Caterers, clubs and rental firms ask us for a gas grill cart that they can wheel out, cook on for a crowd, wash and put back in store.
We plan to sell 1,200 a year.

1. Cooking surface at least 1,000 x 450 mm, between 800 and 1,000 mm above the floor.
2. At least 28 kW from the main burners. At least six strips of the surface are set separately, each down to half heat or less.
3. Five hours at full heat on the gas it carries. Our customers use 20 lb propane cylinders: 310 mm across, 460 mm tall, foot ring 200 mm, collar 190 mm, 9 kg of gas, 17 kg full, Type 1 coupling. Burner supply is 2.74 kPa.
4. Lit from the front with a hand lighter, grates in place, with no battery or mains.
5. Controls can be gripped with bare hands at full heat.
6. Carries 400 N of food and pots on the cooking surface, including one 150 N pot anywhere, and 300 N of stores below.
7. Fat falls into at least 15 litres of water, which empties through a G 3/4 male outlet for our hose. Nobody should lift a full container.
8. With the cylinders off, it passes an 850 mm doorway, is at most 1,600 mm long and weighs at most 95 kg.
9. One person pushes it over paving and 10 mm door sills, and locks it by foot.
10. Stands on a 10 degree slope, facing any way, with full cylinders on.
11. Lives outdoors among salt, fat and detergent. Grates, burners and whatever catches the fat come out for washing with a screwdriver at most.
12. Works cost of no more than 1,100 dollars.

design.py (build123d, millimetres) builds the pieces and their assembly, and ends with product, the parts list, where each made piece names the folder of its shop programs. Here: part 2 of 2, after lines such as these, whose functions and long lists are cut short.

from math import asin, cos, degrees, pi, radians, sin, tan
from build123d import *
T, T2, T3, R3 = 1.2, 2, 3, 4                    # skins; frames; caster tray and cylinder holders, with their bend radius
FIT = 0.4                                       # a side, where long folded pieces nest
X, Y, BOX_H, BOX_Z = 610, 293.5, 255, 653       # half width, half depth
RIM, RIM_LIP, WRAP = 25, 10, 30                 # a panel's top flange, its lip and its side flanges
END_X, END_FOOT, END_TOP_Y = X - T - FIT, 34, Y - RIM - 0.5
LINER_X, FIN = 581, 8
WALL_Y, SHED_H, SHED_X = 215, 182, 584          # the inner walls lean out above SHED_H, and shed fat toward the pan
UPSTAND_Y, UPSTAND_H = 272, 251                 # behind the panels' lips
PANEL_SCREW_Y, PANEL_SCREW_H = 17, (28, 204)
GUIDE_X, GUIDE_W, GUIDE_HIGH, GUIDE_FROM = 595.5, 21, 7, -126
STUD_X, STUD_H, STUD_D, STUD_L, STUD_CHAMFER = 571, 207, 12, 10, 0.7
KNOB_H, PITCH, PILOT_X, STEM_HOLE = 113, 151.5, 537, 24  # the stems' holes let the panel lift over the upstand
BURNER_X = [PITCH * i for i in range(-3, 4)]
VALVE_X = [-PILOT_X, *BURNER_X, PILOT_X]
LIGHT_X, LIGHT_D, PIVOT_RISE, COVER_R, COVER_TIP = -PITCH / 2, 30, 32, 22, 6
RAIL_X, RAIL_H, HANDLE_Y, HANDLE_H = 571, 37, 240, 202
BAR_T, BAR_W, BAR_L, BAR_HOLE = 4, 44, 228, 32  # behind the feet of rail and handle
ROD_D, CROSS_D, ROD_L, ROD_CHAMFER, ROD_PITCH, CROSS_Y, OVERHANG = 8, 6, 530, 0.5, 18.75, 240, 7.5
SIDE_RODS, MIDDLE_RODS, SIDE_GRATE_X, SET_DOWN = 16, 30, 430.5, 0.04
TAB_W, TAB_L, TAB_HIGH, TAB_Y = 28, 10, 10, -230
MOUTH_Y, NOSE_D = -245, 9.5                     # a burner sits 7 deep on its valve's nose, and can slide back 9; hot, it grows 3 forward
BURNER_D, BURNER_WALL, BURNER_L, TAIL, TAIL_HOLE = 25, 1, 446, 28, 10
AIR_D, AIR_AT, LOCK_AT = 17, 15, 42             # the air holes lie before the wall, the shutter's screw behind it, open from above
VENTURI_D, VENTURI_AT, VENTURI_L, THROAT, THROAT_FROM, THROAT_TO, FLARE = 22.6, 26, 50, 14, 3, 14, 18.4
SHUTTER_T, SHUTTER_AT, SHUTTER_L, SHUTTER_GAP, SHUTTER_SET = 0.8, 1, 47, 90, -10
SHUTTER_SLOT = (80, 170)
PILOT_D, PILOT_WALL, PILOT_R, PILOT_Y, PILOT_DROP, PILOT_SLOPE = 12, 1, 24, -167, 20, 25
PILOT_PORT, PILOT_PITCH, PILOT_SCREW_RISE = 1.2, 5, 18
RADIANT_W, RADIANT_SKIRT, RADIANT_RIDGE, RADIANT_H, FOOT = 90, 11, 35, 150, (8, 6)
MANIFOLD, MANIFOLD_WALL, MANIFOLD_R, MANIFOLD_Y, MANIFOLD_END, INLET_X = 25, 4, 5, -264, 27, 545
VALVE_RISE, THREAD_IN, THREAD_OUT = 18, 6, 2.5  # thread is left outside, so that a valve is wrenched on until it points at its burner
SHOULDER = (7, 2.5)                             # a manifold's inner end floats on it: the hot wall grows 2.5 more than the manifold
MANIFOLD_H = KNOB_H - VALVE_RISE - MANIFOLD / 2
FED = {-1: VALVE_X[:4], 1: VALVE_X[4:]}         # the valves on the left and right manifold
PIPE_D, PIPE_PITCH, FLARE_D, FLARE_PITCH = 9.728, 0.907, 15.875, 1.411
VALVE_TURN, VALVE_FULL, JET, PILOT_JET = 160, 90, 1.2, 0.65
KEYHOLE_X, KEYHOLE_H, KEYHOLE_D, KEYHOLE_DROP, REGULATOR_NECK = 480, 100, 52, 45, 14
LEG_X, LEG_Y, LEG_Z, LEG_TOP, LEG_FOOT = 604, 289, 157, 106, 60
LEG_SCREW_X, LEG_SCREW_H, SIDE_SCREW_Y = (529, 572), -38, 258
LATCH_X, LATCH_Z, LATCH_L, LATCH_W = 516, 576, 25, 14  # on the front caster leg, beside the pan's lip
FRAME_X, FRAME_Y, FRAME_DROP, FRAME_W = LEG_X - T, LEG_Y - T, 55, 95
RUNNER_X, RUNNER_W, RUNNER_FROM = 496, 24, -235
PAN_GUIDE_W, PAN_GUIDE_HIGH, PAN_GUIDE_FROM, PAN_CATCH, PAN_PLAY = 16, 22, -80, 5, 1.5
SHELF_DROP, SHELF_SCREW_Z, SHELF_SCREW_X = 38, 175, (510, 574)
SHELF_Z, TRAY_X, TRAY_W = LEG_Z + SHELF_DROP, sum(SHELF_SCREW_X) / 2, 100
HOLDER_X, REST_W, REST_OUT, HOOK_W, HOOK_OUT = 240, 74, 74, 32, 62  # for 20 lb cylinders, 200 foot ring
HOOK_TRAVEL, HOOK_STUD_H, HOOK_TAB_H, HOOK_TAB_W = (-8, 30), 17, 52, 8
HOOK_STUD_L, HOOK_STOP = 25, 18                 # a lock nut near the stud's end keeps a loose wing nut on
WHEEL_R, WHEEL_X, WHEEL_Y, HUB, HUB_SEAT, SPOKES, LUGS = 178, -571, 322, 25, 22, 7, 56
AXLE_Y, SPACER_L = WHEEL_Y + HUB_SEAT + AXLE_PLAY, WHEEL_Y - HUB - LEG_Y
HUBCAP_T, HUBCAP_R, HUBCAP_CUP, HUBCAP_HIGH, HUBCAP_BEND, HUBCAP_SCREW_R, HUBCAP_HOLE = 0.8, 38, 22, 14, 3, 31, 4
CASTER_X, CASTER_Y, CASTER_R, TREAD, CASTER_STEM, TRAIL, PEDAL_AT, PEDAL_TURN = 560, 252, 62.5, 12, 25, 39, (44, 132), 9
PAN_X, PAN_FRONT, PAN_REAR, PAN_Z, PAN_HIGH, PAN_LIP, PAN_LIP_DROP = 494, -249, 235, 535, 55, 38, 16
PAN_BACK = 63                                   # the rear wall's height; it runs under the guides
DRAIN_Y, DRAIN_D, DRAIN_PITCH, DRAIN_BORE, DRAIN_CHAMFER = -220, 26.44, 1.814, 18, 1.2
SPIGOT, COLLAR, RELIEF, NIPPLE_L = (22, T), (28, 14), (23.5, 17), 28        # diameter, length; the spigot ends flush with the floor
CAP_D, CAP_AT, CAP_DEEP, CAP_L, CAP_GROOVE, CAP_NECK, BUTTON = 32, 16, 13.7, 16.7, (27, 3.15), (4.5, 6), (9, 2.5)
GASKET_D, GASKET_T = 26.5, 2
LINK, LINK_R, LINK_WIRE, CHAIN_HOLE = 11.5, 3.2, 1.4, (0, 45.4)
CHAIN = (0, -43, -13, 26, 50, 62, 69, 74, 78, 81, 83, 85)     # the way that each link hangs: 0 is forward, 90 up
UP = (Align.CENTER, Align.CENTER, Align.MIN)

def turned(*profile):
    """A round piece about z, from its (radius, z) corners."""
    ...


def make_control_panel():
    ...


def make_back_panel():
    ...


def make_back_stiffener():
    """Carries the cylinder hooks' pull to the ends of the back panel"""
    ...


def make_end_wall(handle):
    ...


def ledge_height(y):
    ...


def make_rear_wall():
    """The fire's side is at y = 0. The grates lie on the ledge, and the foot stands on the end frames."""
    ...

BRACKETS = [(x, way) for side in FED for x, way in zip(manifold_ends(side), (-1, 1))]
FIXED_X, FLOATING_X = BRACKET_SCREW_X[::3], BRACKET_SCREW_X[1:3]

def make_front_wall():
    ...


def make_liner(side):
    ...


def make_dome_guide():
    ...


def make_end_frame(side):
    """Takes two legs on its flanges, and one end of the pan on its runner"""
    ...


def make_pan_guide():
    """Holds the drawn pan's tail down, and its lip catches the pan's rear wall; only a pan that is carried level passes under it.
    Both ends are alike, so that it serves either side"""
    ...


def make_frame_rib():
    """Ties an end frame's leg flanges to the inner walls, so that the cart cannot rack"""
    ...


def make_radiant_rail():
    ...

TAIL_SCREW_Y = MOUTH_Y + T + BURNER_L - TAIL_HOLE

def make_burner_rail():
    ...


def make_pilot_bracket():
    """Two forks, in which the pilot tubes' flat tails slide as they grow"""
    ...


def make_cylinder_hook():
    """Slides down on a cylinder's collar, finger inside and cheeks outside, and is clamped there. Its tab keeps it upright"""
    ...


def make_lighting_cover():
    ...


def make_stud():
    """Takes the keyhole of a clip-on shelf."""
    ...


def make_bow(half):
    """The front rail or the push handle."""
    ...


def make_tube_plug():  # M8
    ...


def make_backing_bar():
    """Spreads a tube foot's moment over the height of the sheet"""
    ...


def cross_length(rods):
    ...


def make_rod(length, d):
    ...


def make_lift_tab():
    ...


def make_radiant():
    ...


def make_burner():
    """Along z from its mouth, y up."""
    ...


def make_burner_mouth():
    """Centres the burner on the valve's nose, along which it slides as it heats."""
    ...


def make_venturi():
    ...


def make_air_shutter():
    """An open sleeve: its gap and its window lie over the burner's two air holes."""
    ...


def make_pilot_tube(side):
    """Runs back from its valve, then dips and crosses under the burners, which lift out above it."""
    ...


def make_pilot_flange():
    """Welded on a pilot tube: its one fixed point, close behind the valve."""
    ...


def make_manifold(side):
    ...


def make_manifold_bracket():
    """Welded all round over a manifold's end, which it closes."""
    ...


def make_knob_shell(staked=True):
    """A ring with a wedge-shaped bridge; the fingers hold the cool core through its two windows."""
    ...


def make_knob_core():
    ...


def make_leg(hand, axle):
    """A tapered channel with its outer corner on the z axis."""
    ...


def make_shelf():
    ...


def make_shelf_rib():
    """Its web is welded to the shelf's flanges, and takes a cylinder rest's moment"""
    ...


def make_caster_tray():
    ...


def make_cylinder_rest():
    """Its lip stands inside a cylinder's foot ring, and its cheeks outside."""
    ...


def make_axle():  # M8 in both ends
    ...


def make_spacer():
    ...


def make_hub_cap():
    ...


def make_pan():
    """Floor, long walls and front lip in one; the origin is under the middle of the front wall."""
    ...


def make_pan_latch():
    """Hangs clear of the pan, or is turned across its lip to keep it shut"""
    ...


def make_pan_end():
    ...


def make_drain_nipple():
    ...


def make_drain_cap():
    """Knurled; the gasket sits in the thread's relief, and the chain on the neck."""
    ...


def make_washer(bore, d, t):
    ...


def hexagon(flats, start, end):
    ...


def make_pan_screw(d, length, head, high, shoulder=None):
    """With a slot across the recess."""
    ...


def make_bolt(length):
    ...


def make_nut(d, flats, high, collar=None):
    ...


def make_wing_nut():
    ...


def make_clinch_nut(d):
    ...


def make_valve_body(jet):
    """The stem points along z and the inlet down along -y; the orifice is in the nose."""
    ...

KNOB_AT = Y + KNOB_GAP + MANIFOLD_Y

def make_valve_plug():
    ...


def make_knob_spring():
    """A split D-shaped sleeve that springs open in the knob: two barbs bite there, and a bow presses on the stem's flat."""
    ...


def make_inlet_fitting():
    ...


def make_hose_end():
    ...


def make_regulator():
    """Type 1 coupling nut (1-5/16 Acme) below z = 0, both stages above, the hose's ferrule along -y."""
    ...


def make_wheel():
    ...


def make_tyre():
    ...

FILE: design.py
def make_caster_stem():
    """A caster's pieces have their origin on the floor under the swivel."""
    return turned((0, LEG_Z - 9), (27, LEG_Z - 9), (30, LEG_Z - 6), (30, LEG_Z - 3), (27, LEG_Z), (6, LEG_Z), (6, LEG_Z + CASTER_STEM), (0, LEG_Z + CASTER_STEM))


def make_caster_fork():
    top = LEG_Z - 9
    with BuildPart() as p:
        with BuildSketch(Plane.XZ) as s:
            with BuildLine():
                Polyline((46, 48), (53, 64), (54, 108), (108, 114), (108, 129), (76, 141), (30, top), (-21, top), (-21, 118))
                ThreePointArc((-21, 118), (4, 74), (34, 48))
                Line((34, 48), (46, 48))
            make_face()
            fillet(s.vertices().filter_by_position(Axis.Y, 0, 115), 6)
        extrude(amount=22, both=True)
        add(turned((0, 112), (21, 112), (30, top - 8), (30, top), (0, top)))
        with BuildSketch(Plane.XZ):
            Polygon((-40, 0), (120, 0), (120, 122), (76, 138.5), (30, top - 3), (-18, top - 3), (-18, 110), (-40, 110), align=None)
        extrude(amount=19.5, both=True, mode=Mode.SUBTRACT)
        with Locations(Plane.XZ):
            with Locations((TRAIL, CASTER_R)):
                Cylinder(4, 56)
                add(hexagon(12, 22, 27))
                add(hexagon(12, -27, -22))
            with Locations(PEDAL_AT):
                Cylinder(2.5, 47)
            with Locations((82, 143)):  # the release pad
                Box(14, 8, 26, rotation=(0, 0, -20))
    return p.part


def make_caster_wheel():
    with BuildPart() as p:
        add(turned((4.1, 0), (CASTER_R - TREAD, 0), (CASTER_R - TREAD, 16), (48, 16), (46, 11), (41, 11), (39, 16), (12, 17), (12, 19.3), (4.1, 19.3)))
        with Locations((0, 0, 13)), PolarLocations(31, 2, 25):
            Cylinder(3.5, 5, align=UP, mode=Mode.SUBTRACT)
        mirror(about=Plane.XY)
    return p.part


def make_caster_tread():
    inner = CASTER_R - TREAD
    return turned((inner, -16), (CASTER_R - 5, -16), (CASTER_R, -11), (CASTER_R, 11), (CASTER_R - 5, 16), (inner, 16))


def make_caster_pedal():
    """Its shoe comes down on the tread."""
    with BuildPart() as p:
        with BuildSketch(Plane.XZ):
            Polygon((39, 127.5), (64, 126), (85, 114.6), (110, 116), (124, 110), (130, 123), (116, 130), (112, 125), (76, 138.5), (39, 137), align=None)
            with Locations(PEDAL_AT):
                Circle(2.6, mode=Mode.SUBTRACT)
        extrude(amount=19.3, both=True)
    return p.part


def make_chain_link():
    with BuildPart() as p:
        with BuildSketch(mode=Mode.PRIVATE) as loop:
            SlotOverall(LINK + 1.5 * LINK_WIRE, 2 * LINK_R)
        with BuildSketch(Plane(loop.wire() @ 0, z_dir=loop.wire() % 0)):
            Circle(LINK_WIRE / 2)
        sweep(path=loop.wire())
    return p.part


# ---- The product ----

def chain_places():
    """From the cap's neck to the hole in the pan's lip."""
    at = Vector(CAP_NECK[0] / 2 - 0.3, 0).rotate(Axis.Z, CHAIN[0] + 180)
    for i, way in enumerate(CHAIN):
        step = Vector(LINK, 0).rotate(Axis.Z, way)
        yield Pos(at + step / 2) * Rot(0, 0, way) * Rot(90 - 90 * (i % 2), 0, 0)
        at += step


def facing(x, y, z, way):
    """A place whose z axis points that way."""
    return Location(Plane((x, y, z), z_dir=way))


def behind(places, grip):
    """The places of the nuts that these screws enter."""
    return [place * Pos(0, 0, -grip) * Rot(180, 0, 0) for place in places]


if __name__ == "__main__":
    SIDES, FRONT, BACK = (-1, 1), Rot(90, 0, 0), Rot(90, 0, 0) * Rot(0, 180, 0)
    axis_z, tube_z = BOX_Z + KNOB_H, BOX_Z + MANIFOLD_H
    rod_z, inlet_z = BOX_Z + ledge_height(ROD_L / 2 - ROD_CHAMFER) + ROD_D / 2, tube_z - MANIFOLD / 2 - THREAD_OUT
    cross_z = rod_z - (ROD_D + CROSS_D) / 2 + SET_DOWN  # the rods' ends lie on the ledges, and the cross rods hang clear of the walls
    pivot = (LIGHT_X, -Y - T - 0.4, axis_z + PIVOT_RISE)
    grates = [(-SIDE_GRATE_X, SIDE_RODS), (0, MIDDLE_RODS), (SIDE_GRATE_X, SIDE_RODS)]
    rod_x = [[x + (i - (n - 1) / 2) * ROD_PITCH for i in range(n)] for x, n in grates]
    tab_x = [row[len(row) // 2 - 1] for row in rod_x]

    leg_screws = [place for s in SIDES for e in SIDES for place in (
        *[facing(s * x, e * LEG_Y, BOX_Z + LEG_SCREW_H, (0, e, 0)) for x in LEG_SCREW_X], facing(s * LEG_X, e * SIDE_SCREW_Y, BOX_Z + LEG_SCREW_H, (s, 0, 0)))]
    shelf_screws = [facing(s * LEG_X, e * SIDE_SCREW_Y, SHELF_SCREW_Z, (s, 0, 0)) for s in SIDES for e in SIDES]
    tray_screws = [facing(x, e * y, SHELF_SCREW_Z, (0, e, 0)) for x, y in zip(SHELF_SCREW_X, (FRAME_Y, LEG_Y)) for e in SIDES]
    panel_screws = [facing(s * X, e * (Y - PANEL_SCREW_Y), BOX_Z + h, (s, 0, 0)) for s in SIDES for e in SIDES for h in PANEL_SCREW_H]
    manifold_screws = [facing(x, -WALL_Y - T - T2, tube_z, (0, -1, 0)) for x in FIXED_X]
    shoulder_screws = [facing(x, -WALL_Y - T - SHOULDER[1], tube_z, (0, -1, 0)) for x in FLOATING_X]
    tail_screws = [Pos(x, TAIL_SCREW_Y, axis_z + BURNER_WALL) for x in BURNER_X]
    pilot_screws = [facing(s * PILOT_X, T2 - WALL_Y, axis_z + PILOT_SCREW_RISE, (0, 1, 0)) for s in SIDES]
    hook_studs = [Pos(s * HOLDER_X, Y - T - T2, BOX_Z + HOOK_STUD_H) * BACK for s in SIDES]
    latch_screw = facing(LATCH_X, -LEG_Y - T2, LATCH_Z, (0, -1, 0))
    bow_ends = [*[facing(s * RAIL_X, -Y, BOX_Z + RAIL_H, (0, -1, 0)) for s in SIDES], *[facing(END_X, s * HANDLE_Y, BOX_Z + HANDLE_H, (1, 0, 0)) for s in SIDES]]
    bars = [*[Pos(s * RAIL_X, T - Y, BOX_Z + RAIL_H) * BACK for s in SIDES], *[Location(Plane((END_X - T, s * HANDLE_Y, BOX_Z + HANDLE_H), (0, 1, 0), (-1, 0, 0))) for s in SIDES]]
    studs = [facing(s * STUD_X, -Y, BOX_Z + STUD_H, (0, -1, 0)) for s in SIDES]
    valves = [Pos(x, MANIFOLD_Y, axis_z) * FRONT for x in VALVE_X]
    burners = [Pos(x, MOUTH_Y + T, axis_z) * BACK for x in BURNER_X]
    inlets = [Pos(s * INLET_X, MANIFOLD_Y, inlet_z) * Rot(180, 0, 0) for s in SIDES]
    wheels = [Pos(WHEEL_X, -WHEEL_Y, WHEEL_R) * FRONT * Rot(0, 0, 84), Pos(WHEEL_X, WHEEL_Y, WHEEL_R) * BACK * Rot(0, 0, 170)]
    casters = [Pos(CASTER_X, e * CASTER_Y, 0) * Rot(0, 0, 90 + 90 * e) for e in SIDES]
    drain = Pos(0, DRAIN_Y, PAN_Z) * Rot(180, 0, 0)

    screw, long_screw, screw5, screw4, screw3 = (make_pan_screw(*size) for size in ((6, 10, 12, 4.6), (6, 12, 12, 4.6), (5, 8, 9.5, 3.7), (4, 6, 8, 3.1), (3.5, 9.5, 6.6, 2.9)))
    clinch, clinch5, bolt, nut6 = make_clinch_nut(6), make_clinch_nut(5), make_bolt(16), make_nut(6, 10, 6)
    nut12, washer8, wide_washer, washer12 = make_nut(12, 18, 10.8, 14.4), make_washer(8.4, 16, 1.6), make_washer(8.4, 24, 2), make_washer(13.5, 44, 4)
    guide, hook, stud, plug, rib, rest = make_dome_guide(), make_cylinder_hook(), make_stud(), make_tube_plug(), make_shelf_rib(), make_cylinder_rest()
    rod, side_cross, middle_cross = make_rod(ROD_L, ROD_D), make_rod(cross_length(SIDE_RODS), CROSS_D), make_rod(cross_length(MIDDLE_RODS), CROSS_D)
    tab, radiant, seat, bracket, pan_end = make_lift_tab(), make_radiant(), make_radiant_rail(), make_manifold_bracket(), make_pan_end()
    burner, mouth, venturi, shutter = make_burner(), make_burner_mouth(), make_venturi(), make_air_shutter()
    valve, pilot_valve, valve_plug, spring = make_valve_body(JET), make_valve_body(PILOT_JET), make_valve_plug(), make_knob_spring()
    shell, core, inlet, hose_end, regulator = make_knob_shell(), make_knob_core(), make_inlet_fitting(), make_hose_end(), make_regulator()
    wheel, tyre, spacer, hub_cap = make_wheel(), make_tyre(), make_spacer(), make_hub_cap()
    frame_rib, bar, link, pan_guide, flange = make_frame_rib(), make_backing_bar(), make_chain_link(), make_pan_guide(), make_pilot_flange()
    shoulder_screw, nut5, hook_stud, wing_nut = make_pan_screw(5, 9.5, 11, 2.7, SHOULDER), make_nut(5, 8, 5), Cylinder(3, HOOK_STUD_L, align=UP), make_wing_nut()
    stem, fork, caster_wheel, caster_tread, pedal = make_caster_stem(), make_caster_fork(), make_caster_wheel(), make_caster_tread(), make_caster_pedal()

    assembly = Compound(children=[
        Pos(0, -WALL_Y, BOX_Z) * make_front_wall(),  # Front wall-1
        Pos(0, WALL_Y, BOX_Z) * make_rear_wall(),  # Rear wall-1
        Pos(-END_X, 0, BOX_Z) * Rot(0, 0, 180) * make_end_wall(False),  # Left end wall-1
        Pos(END_X, 0, BOX_Z) * make_end_wall(True),  # Right end wall-1
        Pos(-FRAME_X, 0, BOX_Z) * make_end_frame(-1),  # Left end frame-1
        Pos(FRAME_X, 0, BOX_Z) * make_end_frame(1),  # Right end frame-1
        *[Pos(s * (FRAME_X - FRAME_W + T2 / 2), 0, BOX_Z - T2) * frame_rib for s in SIDES],  # Frame rib
        *[Pos(s * RUNNER_X, (PAN_GUIDE_FROM + PAN_REAR + T2) / 2, PAN_Z + PAN_BACK + PAN_PLAY + PAN_CATCH) * Rot(0, 0, 90 - 90 * s) * pan_guide for s in SIDES],  # Pan guide
        Pos(-LINER_X, 0, BOX_Z) * make_liner(-1),  # Left liner-1
        Pos(LINER_X, 0, BOX_Z) * make_liner(1),  # Right liner-1

        *[Pos(s * GUIDE_X, 0, BOX_Z + BOX_H) * guide for s in SIDES],  # Dome guide
        Pos(0, -WALL_Y, BOX_Z + RADIANT_H) * seat,  # Radiant rail-1
        Pos(0, WALL_Y, BOX_Z + RADIANT_H) * Rot(0, 0, 180) * seat,  # Radiant rail-2
        Pos(0, WALL_Y, axis_z - BURNER_WALL) * make_burner_rail(),  # Burner rail-1
        Pos(LIGHT_X, -WALL_Y, axis_z - PILOT_DROP) * make_pilot_bracket(),  # Pilot bracket-1
        Pos(0, -Y, BOX_Z) * make_control_panel(),  # Control panel-1
        Pos(0, Y, BOX_Z) * Rot(0, 0, 180) * make_back_panel(),  # Back panel-1
        *[place * screw for place in panel_screws],  # Panel screw
        *[place * clinch for place in behind(panel_screws, 2 * T + FIT)],  # Panel nut
        *[Pos(s * HOLDER_X, Y, BOX_Z) * hook for s in SIDES],  # Cylinder hook
        Pos(0, Y - T, BOX_Z) * make_back_stiffener(),  # Back stiffener-1
        *[place * hook_stud for place in hook_studs],  # Hook stud
        *[place * Pos(0, 0, T2 + T + T3) * wing_nut for place in hook_studs],  # Hook nut
        *[place * Pos(0, 0, HOOK_STOP) * nut6 for place in hook_studs],  # Hook stop
        *[place * stud for place in studs],  # Stud
        *[place * nut6 for place in behind(studs, T + BAR_T)],  # Stud nut
        Pos(LIGHT_X, -Y - 0.2, pivot[2]) * FRONT * make_lighting_cover(),  # Lighting cover-1
        Pos(pivot) * FRONT * make_pan_screw(4, 8, 9.5, 3.1, (6, T + 0.4)),  # Pivot screw-1
        Pos(LIGHT_X, T - Y, pivot[2]) * BACK * make_nut(4, 7, 4.2),  # Pivot nut-1
        Pos(0, -Y, BOX_Z + RAIL_H) * FRONT * make_bow(RAIL_X),  # Front rail-1
        Pos(END_X, 0, BOX_Z + HANDLE_H) * Rot(0, 0, 90) * FRONT * make_bow(HANDLE_Y),  # Push handle-1
        *[place * plug for place in bow_ends],  # Tube plug
        *[place * bar for place in bars],  # Backing bar
        *[place * washer8 for place in behind(bow_ends, T + BAR_T)],  # Tube washer
        *[place * bolt for place in behind(bow_ends, T + BAR_T + 1.6)],  # Tube bolt
        *[Pos(x, 0, rod_z) * FRONT * rod for row in rod_x for x in row],  # Grate rod
        *[Pos(s * SIDE_GRATE_X, e * CROSS_Y, cross_z) * Rot(0, 90, 0) * side_cross for s in SIDES for e in (-1, 0, 1)],  # Short cross rod
        *[Pos(0, e * CROSS_Y, cross_z) * Rot(0, 90, 0) * middle_cross for e in (-1, 0, 1)],  # Long cross rod
        *[Pos(x, TAB_Y, rod_z + ROD_D / 2) * tab for x in tab_x],  # Lift tab
        *[Pos(x, 0, BOX_Z + RADIANT_H) * radiant for x in BURNER_X],  # Radiant
        *[place * burner for place in burners],  # Burner
        *[place * mouth for place in burners],  # Burner mouth
        *[place * Pos(0, 0, VENTURI_AT) * venturi for place in burners],  # Venturi
        *[place * Pos(0, 0, SHUTTER_AT) * Rot(0, 0, SHUTTER_SET) * shutter for place in burners],  # Air shutter
        *[Pos(x, MOUTH_Y + T + LOCK_AT, axis_z + BURNER_D / 2 + SHUTTER_T) * screw4 for x in BURNER_X],  # Shutter screw
        *[place * screw5 for place in tail_screws],  # Burner screw
        *[place * clinch5 for place in behind(tail_screws, 2 * BURNER_WALL + T)],  # Burner nut
        Pos(-PILOT_X, MOUTH_Y, axis_z) * make_pilot_tube(-1),  # Left pilot tube-1
        Pos(PILOT_X, MOUTH_Y, axis_z) * make_pilot_tube(1),  # Right pilot tube-1
        *[Pos(s * PILOT_X, -WALL_Y, axis_z) * BACK * flange for s in SIDES],  # Pilot flange
        *[place * screw5 for place in pilot_screws],  # Pilot screw
        *[place * clinch5 for place in behind(pilot_screws, T2 + T)],  # Pilot nut
        Pos(0, MANIFOLD_Y, tube_z) * make_manifold(-1),  # Left manifold-1
        Pos(0, MANIFOLD_Y, tube_z) * make_manifold(1),  # Right manifold-1
        *[Pos(x, MANIFOLD_Y, tube_z) * Rot(0, 90 - 90 * way, 0) * bracket for x, way in BRACKETS],  # Manifold bracket
        *[place * screw for place in manifold_screws],  # Manifold screw
        *[place * clinch for place in behind(manifold_screws, T + T2)],  # Manifold nut
        *[place * shoulder_screw for place in shoulder_screws],  # Shoulder screw
        *[place * nut5 for place in behind(shoulder_screws, SHOULDER[1] + T)],  # Shoulder nut
        *[place * valve for place in valves[1:-1]],  # Burner valve
        *[place * valve_plug for place in valves[1:-1]],  # Burner valve stem
        *[place * pilot_valve for place in valves[::8]],  # Pilot valve
        *[place * valve_plug for place in valves[::8]],  # Pilot valve stem
        *[place * Pos(0, 0, KNOB_AT) * core for place in valves[1:-1]],  # Burner knob
        *[place * Pos(0, 0, KNOB_AT) * core for place in valves[::8]],  # Pilot knob
        *[place * Pos(0, 0, KNOB_AT) * shell for place in valves[1:-1] + valves[::8]],  # Knob shell
        *[place * Pos(0, 0, KNOB_AT) * spring for place in valves[1:-1] + valves[::8]],  # Knob spring
        *[place * inlet for place in inlets],  # Inlet fitting
        *[place * hose_end for place in inlets],  # Hose end
        *[Pos(s * KEYHOLE_X, Y, BOX_Z + KEYHOLE_H - KEYHOLE_DROP) * BACK * regulator for s in SIDES],  # Regulator
        Pos(-LEG_X, -LEG_Y, LEG_Z) * make_leg(-1, True),  # Front wheel leg-1
        Pos(-LEG_X, LEG_Y, LEG_Z) * Rot(0, 0, 180) * make_leg(1, True),  # Rear wheel leg-1
        Pos(LEG_X, -LEG_Y, LEG_Z) * make_leg(1, False),  # Front caster leg-1
        Pos(LEG_X, LEG_Y, LEG_Z) * Rot(0, 0, 180) * make_leg(-1, False),  # Rear caster leg-1
        *[place * screw for place in leg_screws],  # Leg screw
        *[place * clinch for place in behind(leg_screws, T + T2)],  # Leg nut
        Pos(LATCH_X, -LEG_Y, LATCH_Z) * FRONT * make_pan_latch(),  # Pan latch-1
        latch_screw * screw,  # Latch screw-1
        behind([latch_screw], T2 + T)[0] * clinch,  # Latch nut-1
        Pos(0, 0, SHELF_Z) * make_shelf(),  # Shelf-1
        *[Pos(s * HOLDER_X, 0, SHELF_Z - T) * Rot(0, 0, 90 + 90 * s) * rib for s in SIDES],  # Shelf rib
        *[place * screw for place in shelf_screws],  # Shelf screw
        *[place * clinch for place in behind(shelf_screws, 2 * T)],  # Shelf nut
        *[Pos(s * HOLDER_X, FRAME_Y, LEG_Z) * rest for s in SIDES],  # Cylinder rest
        Pos(TRAY_X, 0, LEG_Z) * make_caster_tray(),  # Caster tray-1
        *[place * long_screw for place in tray_screws],  # Tray screw
        *[place * clinch for place in behind(tray_screws[:2], T + FIT + T3) + behind(tray_screws[2:], 2 * T + FIT + T3)],  # Tray nut
        *[place * stem for place in casters],  # Caster stem
        *[place * fork for place in casters],  # Caster fork
        *[place * Pos(TRAIL, 0, CASTER_R) * FRONT * caster_wheel for place in casters],  # Caster wheel
        *[place * Pos(TRAIL, 0, CASTER_R) * FRONT * caster_tread for place in casters],  # Caster tread
        *[place * pedal for place in casters],  # Caster pedal
        *[place * Pos(0, 0, LEG_Z + T3) * washer12 for place in casters],  # Caster washer
        *[place * Pos(0, 0, LEG_Z + T3 + 4) * nut12 for place in casters],  # Caster nut
        Pos(WHEEL_X, 0, WHEEL_R) * FRONT * make_axle(),  # Axle-1
        *[place * Pos(0, 0, -HUB - SPACER_L) * spacer for place in wheels],  # Spacer
        *[place * wheel for place in wheels],  # Wheel
        *[place * tyre for place in wheels],  # Tyre
        *[place * Pos(0, 0, AXLE_Y - WHEEL_Y) * wide_washer for place in wheels],  # Axle washer
        *[place * Pos(0, 0, AXLE_Y - WHEEL_Y + 2) * bolt for place in wheels],  # Axle bolt
        *[place * Pos(0, 0, HUB) * hub_cap for place in wheels],  # Hub cap
        *[place * Pos(0, 0, HUB + HUBCAP_T) * at * screw3 for place in wheels for at in PolarLocations(HUBCAP_SCREW_R, SPOKES, 180 / SPOKES)],  # Hub screw
        Pos(0, PAN_FRONT, PAN_Z) * make_pan(),  # Water pan-1
        *[Pos(x, PAN_FRONT, PAN_Z) * Location(Plane.YZ) * pan_end for x in (-PAN_X, PAN_X - T)],  # Pan end
        drain * make_drain_nipple(),  # Drain nipple-1
        drain * Pos(0, 0, CAP_AT) * make_drain_cap(),  # Drain cap-1
        drain * Pos(0, 0, CAP_AT + CAP_DEEP - GASKET_T) * make_washer(DRAIN_BORE, GASKET_D, GASKET_T),  # Drain gasket-1
        *[drain * Location(Plane((0, 0, CAP_AT + CAP_L + CAP_NECK[1] - 1), (0, 1, 0), (-1, 0, 0))) * place * link for place in chain_places()],  # Chain link
    ])

    def copies(name, last, first=1):
        return [f"{name}-{i}" for i in range(first, last + 1)]

    def put(names, way, travel=40):
        return {"put": names.split(", ") if isinstance(names, str) else names, "from": way, "travel": travel}

    def driven(name, places, numbers, nut=False):
        """A step for each screw, or each nut, along its own axis."""
        return [put(f"{name}-{i}", list(Plane(places[i - 1]).z_dir * (-1 if nut else 1)), 15) for i in numbers]

    def group(name, first, *steps):
        return {"group": name, "steps": [{"put": first.split(", ") if isinstance(first, str) else first}, *steps]}

    def pairs(names, others, how):
        return [[a, b, how] for a in names for b in others]

    def made(*names, material="stainless steel 304", finish="stainless steel", **more):
        return {name: {"folder": name.lower().replace(" ", "_"), "material": material, "finish": finish, **more} for name in names}

    def bought(what, *names, material="stainless steel 304", finish="stainless steel", **more):
        return {name: {"bought": what, "material": material, "finish": finish, **more} for name in names}

    def thread(male, d, pitch, start, end):
        start, end = ([0, 0, z] if not isinstance(z, list) else z for z in (start, end))
        return {"male": male, "d": d, "pitch": pitch, "from": start, "to": end}

    def taps(side):
        holes = [(x, 1) for x in FED[side]] + [(side * INLET_X, -1)]
        return [thread(False, PIPE_D, PIPE_PITCH, [x, 0, s * MANIFOLD / 2], [x, 0, s * (MANIFOLD / 2 - MANIFOLD_WALL)]) for x, s in holes]

    LEFT, RIGHT, FORE, AFT, ABOVE, BELOW = [-1, 0, 0], [1, 0, 0], [0, -1, 0], [0, 1, 0], [0, 0, 1], [0, 0, -1]
    ends, walls = (("Left", LEFT, RIGHT), ("Right", RIGHT, LEFT)), ["Front wall-1", "Rear wall-1"]
    controls = [("Burner", i, x) for i, x in enumerate(BURNER_X, 1)] + [("Pilot", 1, -PILOT_X), ("Pilot", 2, PILOT_X)]
    rods = [copies("Grate rod", 16), copies("Grate rod", 46, 17), copies("Grate rod", 62, 47)]
    crosses = [copies("Short cross rod", 3), copies("Long cross rod", 3), copies("Short cross rod", 6, 4)]
    valve_thread = [thread(True, PIPE_D, PIPE_PITCH, [0, THREAD_OUT - VALVE_RISE, 0], [0, -VALVE_RISE - THREAD_IN, 0])]
    brass = dict(material="brass CW617N", finish="brass")
    pan, chain = ["Water pan-1", "Pan end-1", "Pan end-2", "Drain nipple-1"], copies("Chain link", len(CHAIN))
    shank = degrees(asin(4 / BURNER_D))  # the M4 screw ends a shutter's turn in its slot
    shutter_range = [90 + shank - SHUTTER_SLOT[1] - SHUTTER_SET, 90 - shank - SHUTTER_SLOT[0] - SHUTTER_SET]

    product = {
        "name": "Mobile 48-inch propane grill",
        "yearly": 1200,
        "pieces": {
            **made("Control panel", "Back panel", "Front wall", "Rear wall", "Left end wall", "Right end wall", "Left end frame", "Right end frame",
                   "Left liner", "Right liner", "Dome guide", "Radiant rail", "Burner rail", "Pilot bracket", "Cylinder hook", "Lighting cover",
                   "Front rail", "Push handle", "Grate rod", "Short cross rod", "Long cross rod", "Lift tab", "Radiant", "Burner", "Burner mouth",
                   "Air shutter", "Left pilot tube", "Right pilot tube", "Manifold bracket", "Front wheel leg", "Rear wheel leg", "Front caster leg",
                   "Rear caster leg", "Shelf", "Shelf rib", "Cylinder rest", "Caster tray", "Spacer", "Hub cap", "Water pan", "Pan end", "Frame rib", "Backing bar",
                   "Pan guide", "Pan latch", "Back stiffener", "Pilot flange", "Venturi"),
            **made("Left manifold", threads=taps(-1)),
            **made("Right manifold", threads=taps(1)),
            **made("Stud", "Axle", material="stainless steel 303"),
            **made("Tube plug"),
            **made("Drain nipple", threads=[thread(True, DRAIN_D, DRAIN_PITCH, RELIEF[1], NIPPLE_L)]),
            **made("Drain cap", material="brass C360", finish="brass", threads=[thread(False, DRAIN_D, DRAIN_PITCH, 0, CAP_DEEP - CAP_GROOVE[1])]),
            **made("Knob shell", material="zinc", finish="chrome", set=True),
            **made("Burner knob", material="PA6-GF30", finish="black plastic", folder="knob"),
            **made("Pilot knob", material="PA6-GF30", finish="#c0202a plastic", folder="knob"),
            **bought("ISO7045 M6x10 with locking patch", "Panel screw", "Leg screw", "Shelf screw", "Manifold screw", "Latch screw"),
            **bought("ISO7045 M6x12 with locking patch", "Tray screw"),
            **bought("ISO7045 M5x8", "Burner screw", "Pilot screw"),
            **bought("CLINCH M6", "Panel nut", "Leg nut", "Shelf nut", "Tray nut", "Manifold nut", "Latch nut", material="stainless steel 420"),
            **bought("CLINCH M5", "Burner nut", "Pilot nut", material="stainless steel 420"),
            **bought("STUD M6x25", "Hook stud", material="stainless steel 420"),
            **bought("DIN315 M6", "Hook nut"),
            **bought("ISO7045 M4x6", "Shutter screw"),
            **bought("TAPPING 3.5x9.5", "Hub screw"),
            **bought("ISO4017 M8x16 with locking patch", "Tube bolt", "Axle bolt"),
            **bought("ISO7089 M8", "Tube washer"),
            **bought("wide washer M8, ISO 7093", "Axle washer"),
            **bought("extra wide washer M12, ISO 7094", "Caster washer"),
            **bought("ISO7040 M12", "Caster nut"),
            **bought("all-metal lock nut M6, DIN 980", "Stud nut", "Hook stop", threads=[thread(False, 6, 1, 0, 6)]),
            **bought("all-metal lock nut M5, DIN 980", "Shoulder nut", threads=[thread(False, 5, 0.8, 0, 5)]),
            **bought("shoulder screw M5 x 2.5, DIN 923", "Shoulder screw", threads=[thread(True, 5, 0.8, -SHOULDER[1], -9.5)]),
            **bought("all-metal lock nut M4, DIN 980", "Pivot nut", threads=[thread(False, 4, 0.7, 0, 4.2)]),
            **bought("nickel-plated shoulder screw M4, shoulder 6 x 1.6", "Pivot screw", material="brass C360", finish="nickel", threads=[thread(True, 4, 0.7, -T - 0.4, -8)]),

            **bought("gas valve R1/8, push to turn, propane orifice 1.2 mm, 4.4 kW", "Burner valve", threads=valve_thread, **brass),
            **bought("gas valve R1/8, push to turn, propane orifice 1.2 mm, 4.4 kW", "Burner valve stem", **brass),
            **bought("gas valve R1/8, push to turn, propane orifice 0.65 mm, 1.3 kW", "Pilot valve", threads=valve_thread, **brass),
            **bought("gas valve R1/8, push to turn, propane orifice 0.65 mm, 1.3 kW", "Pilot valve stem", **brass),
            **bought("knob spring clip for an 8 mm D-stem", "Knob spring", material="stainless spring steel 301", flexible=True),
            **bought("half union, 3/8 flare x R1/8", "Inlet fitting", threads=[thread(True, PIPE_D, PIPE_PITCH, 0, -THREAD_IN - THREAD_OUT), thread(True, FLARE_D, FLARE_PITCH, 7, 19)], **brass),
            **bought("propane hose's crimped end with 3/8 flare nut", "Hose end", threads=[thread(False, FLARE_D, FLARE_PITCH, 9, 19.5)], **brass),
            **bought("two-stage propane regulator 2.74 kPa, 25 kW, with Type 1 coupling", "Regulator", material="zinc", finish="zinc", grams=450),
            **bought("spoked cart wheel 356 x 44 with tyre, bore 16", "Wheel", material="PP", finish="black plastic", grams=750),
            **bought("spoked cart wheel 356 x 44 with tyre, bore 16", "Tyre", material="rubber NR", finish="black rubber", grams=900),
            **bought("total-lock swivel caster 125, rubber tread, stem M12 x 25, 100 kg", "Caster stem", material="steel DC01", finish="zinc steel", threads=[thread(True, 12, 1.75, LEG_Z, LEG_Z + CASTER_STEM)]),
            **bought("total-lock swivel caster 125, rubber tread, stem M12 x 25, 100 kg", "Caster fork", "Caster pedal", material="steel DC01", finish="zinc steel"),
            **bought("total-lock swivel caster 125, rubber tread, stem M12 x 25, 100 kg", "Caster wheel", material="PA6", finish="black plastic"),
            **bought("total-lock swivel caster 125, rubber tread, stem M12 x 25, 100 kg", "Caster tread", material="rubber NR", finish="black rubber"),
            **bought("hose washer 26.5 x 18 x 2", "Drain gasket", material="rubber FKM", finish="black rubber"),
            **bought("link of a 1.4 mm chain, cut to length", "Chain link"),
        },
        "bodies": {
            "frame": [],
            **{f"{kind.lower()} knob {i}": [f"{kind} valve stem-{i}", f"{kind} knob-{i}", f"Knob shell-{n}", f"Knob spring-{n}"] for n, (kind, i, _) in enumerate(controls, 1)},
            "cover": ["Lighting cover-1"],
            "latch": ["Pan latch-1"],
            **{f"shutter {i}": [f"Air shutter-{i}"] for i in range(1, 8)},
            **{f"hook {i}": [f"Cylinder hook-{i}"] for i in (1, 2)},
            "pan": [*pan, *chain],
            "cap": ["Drain cap-1", "Drain gasket-1"],
            **{f"wheel {i}": [f"Wheel-{i}", f"Tyre-{i}", f"Hub cap-{i}", *copies("Hub screw", SPOKES * i, SPOKES * (i - 1) + 1)] for i in (1, 2)},
            **{f"caster {part} {i}": [f"Caster {part}-{i}"] for part in ("fork", "pedal") for i in (1, 2)},
            **{f"caster wheel {i}": [f"Caster wheel-{i}", f"Caster tread-{i}"] for i in (1, 2)},
        },
        "joins": [
            # spot welds
            *pairs(["Left end wall-1", "Right end wall-1"], walls, "weld"),
            *[[f"{end} end wall-1", f"{end} end frame-1", "weld"] for end, *_ in ends],
            *pairs(["Front wall-1"], ["Radiant rail-1", "Pilot bracket-1"], "weld"),
            *pairs(["Rear wall-1"], ["Radiant rail-2", "Burner rail-1"], "weld"),
            ["Back panel-1", "Back stiffener-1", "weld"],
            *[[f"{end} end frame-1", f"Pan guide-{i}", "weld"] for i, (end, *_) in enumerate(ends, 1)],

            *pairs(["Shelf-1"], copies("Shelf rib", 2), "weld"),  # their webs' ends are TIG welded as well
            # TIG welds; those on manifolds, burners and pan are tight all round
            *[[f"{end} end wall-1", other, "weld"] for i, (end, *_) in enumerate(ends, 1) for other in (f"Dome guide-{i}", f"{end} liner-1")],
            *pairs(["Left liner-1", "Right liner-1", "Left end frame-1", "Right end frame-1"], walls, "weld"),
            *[[f"{end} end frame-1", f"Frame rib-{i}", "weld"] for i, (end, *_) in enumerate(ends, 1)],
            *pairs(["Right end wall-1"], copies("Backing bar", 4, 3), "weld"),
            *pairs(["Shelf-1"], copies("Cylinder rest", 2), "weld"),
            *pairs(["Left manifold-1"], copies("Manifold bracket", 2), "weld"),
            *pairs(["Right manifold-1"], copies("Manifold bracket", 4, 3), "weld"),
            *[[f"Burner-{i}", f"{part}-{i}", "weld"] for i in range(1, 8) for part in ("Venturi", "Burner mouth")],
            *[[f"{end} pilot tube-1", f"Pilot flange-{i}", "weld"] for i, (end, *_) in enumerate(ends, 1)],
            *pairs(["Front rail-1"], copies("Tube plug", 2), "weld"),
            *pairs(["Push handle-1"], copies("Tube plug", 4, 3), "weld"),
            *pairs(pan[:1], pan[1:], "weld"),
            # resistance welds at the crossings
            *[join for long, cross in zip(rods, crosses) for join in pairs(long, cross, "weld")],
            *[[f"Lift tab-{i}", long[len(long) // 2 - 1], "weld"] for i, long in enumerate(rods, 1)],
            # clinch nuts and knobs
            *[join for i, (end, *_) in enumerate(ends) for join in pairs([f"{end} end wall-1"], copies("Panel nut", 4 * i + 4, 4 * i + 1), "press")],
            *[join for i, (end, *_) in enumerate(ends) for join in pairs([f"{end} end frame-1"], copies("Leg nut", 6 * i + 6, 6 * i + 1), "press")],
            *[join for sheet, nut, n in (("Shelf", "Shelf", 4), ("Caster tray", "Tray", 4), ("Front wall", "Manifold", 2), ("Burner rail", "Burner", 7), ("Front wall", "Pilot", 2))
              for join in pairs([f"{sheet}-1"], copies(f"{nut} nut", n), "press")],
            *pairs(["Back stiffener-1"], copies("Hook stud", 2), "press"),
            ["Front caster leg-1", "Latch nut-1", "press"],
            *[join for n, (kind, i, _) in enumerate(controls, 1) for join in (
                [f"Knob shell-{n}", f"{kind} knob-{i}", "stake"], [f"{kind} knob-{i}", f"Knob spring-{n}", "press"], [f"Knob spring-{n}", f"{kind} valve stem-{i}", "clamp"])],
            # what lifts out for washing or use
            *[join for long in rods for join in pairs([long[0], long[-1]], walls, "rests")],
            *pairs(copies("Radiant", 7), copies("Radiant rail", 2), "rests"),
            *pairs(copies("Regulator", 2), ["Back panel-1"], "rests"),  # stowed in the keyholes; in use they are screwed to the cylinders
            # the chain hangs limp; its first link swivels on the cap's neck and goes with the cap
            *[[a, b, "linked"] for a, b in zip(chain, [*chain[1:], "Water pan-1"])],
        ],
        "joints": [
            # at off, a knob must first be pushed in 3 mm; that catch is inside the valve
            *[{"name": f"{kind.lower()} {i}", "type": "hinge", "on": "frame", "moves": f"{kind.lower()} knob {i}", "at": [x, MANIFOLD_Y, axis_z], "axis": FORE,
               "range": [0, VALVE_TURN], "holds_by": [f"{kind} valve-{i}", f"{kind} valve stem-{i}"]} for kind, i, x in controls],
            # the shutters are set from above, with grate and radiant lifted off
            *[{"name": f"shutter {i}", "type": "hinge", "on": "frame", "moves": f"shutter {i}", "at": [x, MOUTH_Y, axis_z], "axis": AFT,
               "range": shutter_range, "holds_by": [f"Shutter screw-{i}", f"Air shutter-{i}"]} for i, x in enumerate(BURNER_X, 1)],
            *[{"name": f"hook {i}", "type": "slide", "on": "frame", "moves": f"hook {i}", "at": [s * HOLDER_X, Y, BOX_Z + HOOK_STUD_H], "axis": ABOVE,
               "range": HOOK_TRAVEL, "holds_by": [f"Hook nut-{i}", f"Cylinder hook-{i}"]} for i, s in enumerate(SIDES, 1)],
            {"name": "cover", "type": "hinge", "on": "frame", "moves": "cover", "at": pivot, "axis": FORE, "holds_by": "hand"},
            {"name": "latch", "type": "hinge", "on": "frame", "moves": "latch", "at": [LATCH_X, -LEG_Y, LATCH_Z], "axis": FORE, "holds_by": ["Latch screw-1", "Pan latch-1"]},
            {"name": "pan", "type": "slide", "on": "frame", "moves": "pan", "at": [0, 0, PAN_Z], "axis": FORE, "range": [0, PAN_REAR - RUNNER_FROM + 10], "comes_out": True},
            {"name": "cap", "type": "screw", "on": "pan", "moves": "cap", "at": [0, DRAIN_Y, PAN_Z], "axis": BELOW, "pitch": DRAIN_PITCH,
             "range": [0, 360 * (NIPPLE_L - CAP_AT) / DRAIN_PITCH], "comes_out": True},
            # a pedal also locks its swivel, inside the caster
            *[joint for i, e in enumerate(SIDES, 1) for joint in (
                {"name": f"wheel {i}", "type": "hinge", "on": "frame", "moves": f"wheel {i}", "at": [WHEEL_X, e * WHEEL_Y, WHEEL_R], "axis": AFT},
                {"name": f"swivel {i}", "type": "hinge", "on": "frame", "moves": f"caster fork {i}", "at": [CASTER_X, e * CASTER_Y, LEG_Z], "axis": ABOVE},
                {"name": f"caster {i}", "type": "hinge", "on": f"caster fork {i}", "moves": f"caster wheel {i}", "at": [CASTER_X - e * TRAIL, e * CASTER_Y, CASTER_R], "axis": AFT},
                {"name": f"brake {i}", "type": "hinge", "on": f"caster fork {i}", "moves": f"caster pedal {i}", "at": [CASTER_X - e * PEDAL_AT[0], e * CASTER_Y, PEDAL_AT[1]],
                 "axis": [0, -e, 0], "range": [0, PEDAL_TURN], "holds_by": [f"Caster pedal-{i}", f"Caster fork-{i}"]})],
        ],
        "stops": [
            *[{"joint": f"{kind.lower()} {i}", "at": at, "between": [f"{kind} valve stem-{i}", f"{kind} valve-{i}"]} for kind, i, _ in controls for at in (0, VALVE_TURN)],
            *[{"joint": f"shutter {i}", "at": at, "between": [f"Air shutter-{i}", f"Shutter screw-{i}"]} for i in range(1, 8) for at in shutter_range],
            *[{"joint": f"hook {i}", "at": at, "between": [f"Cylinder hook-{i}", f"Hook stud-{i}"]} for i in (1, 2) for at in HOOK_TRAVEL],
            {"joint": "cap", "at": 0, "between": ["Drain gasket-1", "Drain nipple-1"]},
            {"joint": "pan", "at": 0, "between": ["Water pan-1", "Right end frame-1"]},
            *[{"joint": f"brake {i}", "at": PEDAL_TURN, "between": [f"Caster pedal-{i}", f"Caster tread-{i}"]} for i in (1, 2)],
        ],
        "rolls": {"along": RIGHT, "wheels": [pair for i in (1, 2) for pair in ([f"wheel {i}", f"Tyre-{i}"], [f"caster {i}", f"Caster tread-{i}"])]},
        # the gas hoses, each crimped to its hose end and its regulator
        "cables": [{"d": 15, "finish": "black rubber", "through": [["frame", at, way] for at, way in (
            ([s * INLET_X, MANIFOLD_Y, inlet_z - 82], BELOW), ([s * 550, -190, 400], [0, 0.4, -1]), ([s * 542, -50, 206], [-s * 0.15, 1, 0]),
            ([s * 500, 140, 360], [-s * 0.1, 0.7, 1]), ([s * KEYHOLE_X, Y + 28, BOX_Z + KEYHOLE_H - KEYHOLE_DROP - 70], ABOVE))]} for s in SIDES],
        "order": [
            group("burner rail", "Burner rail-1", put(copies("Burner nut", 7), BELOW)),
            group("rear wall", "Rear wall-1", put("@burner rail", FORE), put("Radiant rail-2", FORE)),
            *[step for i, (end, out, inward) in enumerate(ends) for step in (
                group(f"{end} frame", f"{end} end frame-1", *driven("Leg nut", leg_screws, range(6 * i + 1, 6 * i + 7), nut=True), put(f"Pan guide-{i + 1}", inward),
                      put(f"Frame rib-{i + 1}", BELOW, 130)),
                group(f"{end} pilot", f"{end} pilot tube-1", put(f"Pilot flange-{i + 1}", FORE)),
                group(f"{end} end", f"{end} end wall-1", put(copies("Panel nut", 4 * i + 4, 4 * i + 1), inward), put(f"Dome guide-{i + 1}", ABOVE), put(f"@{end} frame", BELOW),
                      *([put(copies("Backing bar", 4, 3), inward)] if end == "Right" else [])),
                group(f"{end} manifold", f"{end} manifold-1", put(f"Manifold bracket-{2 * i + 1}", LEFT), put(f"Manifold bracket-{2 * i + 2}", RIGHT),
                      *[put(f"{kind} valve-{n}, {kind} valve stem-{n}", ABOVE) for kind, n, x in controls if x in FED[SIDES[i]]], put(f"Inlet fitting-{i + 1}", BELOW)))],
            *[group(f"grate {i}", cross, put(long, ABOVE), put(f"Lift tab-{i}", ABOVE)) for i, (long, cross) in enumerate(zip(rods, crosses), 1)],
            # a pin through the screw's hole places each venturi until it is welded
            *[group(f"burner {i}", f"Burner-{i}", put(f"Venturi-{i}", FORE, 80), put(f"Burner mouth-{i}", FORE), put(f"Air shutter-{i}", FORE, 50), put(f"Shutter screw-{i}", ABOVE)) for i in range(1, 8)],
            *[group(f"knob {n}", f"Knob shell-{n}", put(f"{kind} knob-{i}", AFT), put(f"Knob spring-{n}", AFT)) for n, (kind, i, _) in enumerate(controls, 1)],
            group("handle", "Push handle-1", put(copies("Tube plug", 4, 3), LEFT)),
            group("latch leg", "Front caster leg-1", put("Latch nut-1", AFT), put("Pan latch-1", FORE), put("Latch screw-1", FORE)),
            group("rail", "Front rail-1", put(copies("Tube plug", 2), AFT)),
            group("panel", "Control panel-1", put("@rail", FORE), put(copies("Backing bar", 2), AFT), put(copies("Tube washer", 2), AFT), put(copies("Tube bolt", 2), AFT), put(copies("Stud", 2), FORE),
                  put(copies("Stud nut", 2), AFT), put("Lighting cover-1", FORE), put("Pivot screw-1", FORE), put("Pivot nut-1", AFT)),
            group("stiffener", "Back stiffener-1", put(copies("Hook stud", 2), FORE)),
            group("back", "Back panel-1", put("@stiffener", FORE), put(copies("Cylinder hook", 2), AFT), put(copies("Hook nut", 2), AFT), put(copies("Hook stop", 2), AFT)),
            group("shelf", "Shelf-1", *[{"put": [f"Shelf rib-{i}"], "path": [[s * (TRAY_X - HOLDER_X), 0, 0], [0, 0, -50]]} for i, s in enumerate(SIDES, 1)],
                  put(copies("Cylinder rest", 2), AFT), *driven("Shelf nut", shelf_screws, range(1, 5), nut=True)),
            group("casters", "Caster tray-1", *driven("Tray nut", tray_screws, range(1, 5), nut=True),
                  *[put([f"Caster {part}-{i}" for part in ("stem", "fork", "wheel", "tread", "pedal")], BELOW) for i in (1, 2)], put(copies("Caster washer", 2), ABOVE), put(copies("Caster nut", 2), ABOVE)),
            group("cap", "Drain cap-1", put("Drain gasket-1", ABOVE)),
            group("pan", pan[:1], put("Pan end-1", LEFT), put("Pan end-2", RIGHT), put("Drain nipple-1", BELOW), put("@cap", BELOW), *[{"put": [name], "in_place": "opened"} for name in chain]),
            # the firebox
            {"put": ["Front wall-1"]}, put(copies("Manifold nut", 2), AFT), put(copies("Pilot nut", 2), FORE), put("Pilot bracket-1", AFT), put("Radiant rail-1", AFT),
            put("Left liner-1, Right liner-1", AFT, 120), put("@rear wall", AFT, 90), put("@Left end", LEFT, 140), put("@Right end", RIGHT, 140),
            # the cart
            put("Front wheel leg-1", FORE, 70), put("@latch leg", FORE, 70), put("Rear wheel leg-1, Rear caster leg-1", AFT, 70), *driven("Leg screw", leg_screws, range(1, 13)),
            put("@shelf", BELOW, 50), *driven("Shelf screw", shelf_screws, range(1, 5)), put("@casters", BELOW), *driven("Tray screw", tray_screws, range(1, 5)),
            put("Axle-1", FORE, 660),
            # the two axle bolts are tightened against each other before the caps go on
            *[put(names, way, 70) for i, way in ((1, FORE), (2, AFT)) for names in (f"Spacer-{i}", f"Wheel-{i}, Tyre-{i}", f"Axle washer-{i}", f"Axle bolt-{i}")],
            *[put(names, way, 70) for i, way in ((1, FORE), (2, AFT)) for names in (f"Hub cap-{i}", copies("Hub screw", SPOKES * i, SPOKES * (i - 1) + 1))],
            put("@handle", RIGHT), *[{"put": [f"Tube {part}-{i}"], "path": [[-20, 0, 0], [0, e * 100, 0]]} for i, e in zip((3, 4), SIDES) for part in ("washer", "bolt")],
            # the gas train
            put("@Left manifold", FORE, 120), put("@Right manifold", FORE, 120), put(copies("Manifold screw", 2), FORE), put(copies("Shoulder screw", 2), FORE), put(copies("Shoulder nut", 2), AFT),
            *[{"put": [f"Hose end-{i}"], "path": [[0, 0, -150], [0, 150, 0], [s * 100, 0, 0]]} for i, s in enumerate(SIDES, 1)],
            *[{"put": [f"@{end} pilot"], "path": [[0, 60, 0], [0, 0, 190]]} for end, *_ in ends], put(copies("Pilot screw", 2), AFT),
            # the panels hook over the upstands
            *[{"put": [name], "path": [[0, 0, UPSTAND_H + RIM_LIP - BOX_H + 1], [0, e * 50, 0]]} for name, e in zip(("@panel", "@back"), SIDES)],
            *driven("Panel screw", panel_screws, range(1, 9)), *[put(f"@knob {n}", FORE) for n in range(1, 10)],
            # what comes out for cleaning; a burner's tail is lifted, and it is drawn back off its valve and up
            *[{"put": [f"@burner {i}"], "turn": {"at": [x, MOUTH_Y + T / 2, axis_z], "axis": RIGHT, "angle": 11}, "path": [[0, 9, 0], [0, 31, 23], [0, 0, 150]]}
              for i, x in enumerate(BURNER_X, 1)], put(copies("Burner screw", 7), ABOVE),
            {"put": copies("Regulator", 2), "path": [[0, 0, KEYHOLE_DROP], [0, 50, 0]]},
            put(copies("Radiant", 7), ABOVE, 130), *[put(f"@grate {i}", ABOVE) for i in (1, 2, 3)], put("@pan", FORE, 540),
        ],
        "show": [
            {"move": {"roll": -300}, "seconds": 1.2},
            {"move": {"brake 1": PEDAL_TURN, "brake 2": PEDAL_TURN, "cover": 120}, "seconds": 0.7},
            {"move": {"pilot 1": VALVE_FULL, "pilot 2": VALVE_FULL}, "seconds": 0.7},
            {"move": {"cover": 0, **{f"burner {i}": VALVE_FULL for i in range(1, 8)}}, "seconds": 1.2},
            {"move": {f"{kind.lower()} {i}": 0 for kind, i, _ in controls}, "seconds": 0.8},
            {"move": {"pan": 240}, "seconds": 0.8},
            {"move": {"pan": 0}, "seconds": 0.6},
        ],
        "carries": [{"on": [rod for long in rods for rod in long], "newtons": 400}, {"on": ["Shelf-1"], "newtons": 300},
                    {"on": copies("Cylinder rest", 2), "newtons": 340}, {"on": ["Water pan-1"], "newtons": 200},
                    {"on": copies("Cylinder hook", 2), "newtons": 75, "way": AFT}],  # two full cylinders lean outward
        "spec": {
            "size": [1422, 711, 915], "grams": 86000, "mates": [["Drain nipple-1", "G3/4"]],
            "hot": {**{name: 400 for name in [*copies("Burner", 7), "Left pilot tube-1", "Right pilot tube-1"]}, **{name: 450 for name in copies("Radiant", 7)},
                    **{name: 100 for name in copies("Burner mouth", 7)}, "Burner rail-1": 300},
            "flows": [{"of": "propane", "bar": 0.0274, "in": [(1 if x in FED[1] else -1) * INLET_X, MANIFOLD_Y, inlet_z - 60], "out": [x, MANIFOLD_Y + 20, axis_z],
                       "open": {f"{kind.lower()} {i}": VALVE_FULL}, "shut": {f"{kind.lower()} {i}": 0}, "bore": JET if kind == "Burner" else PILOT_JET} for kind, i, x in controls[::8]],
        },
    }
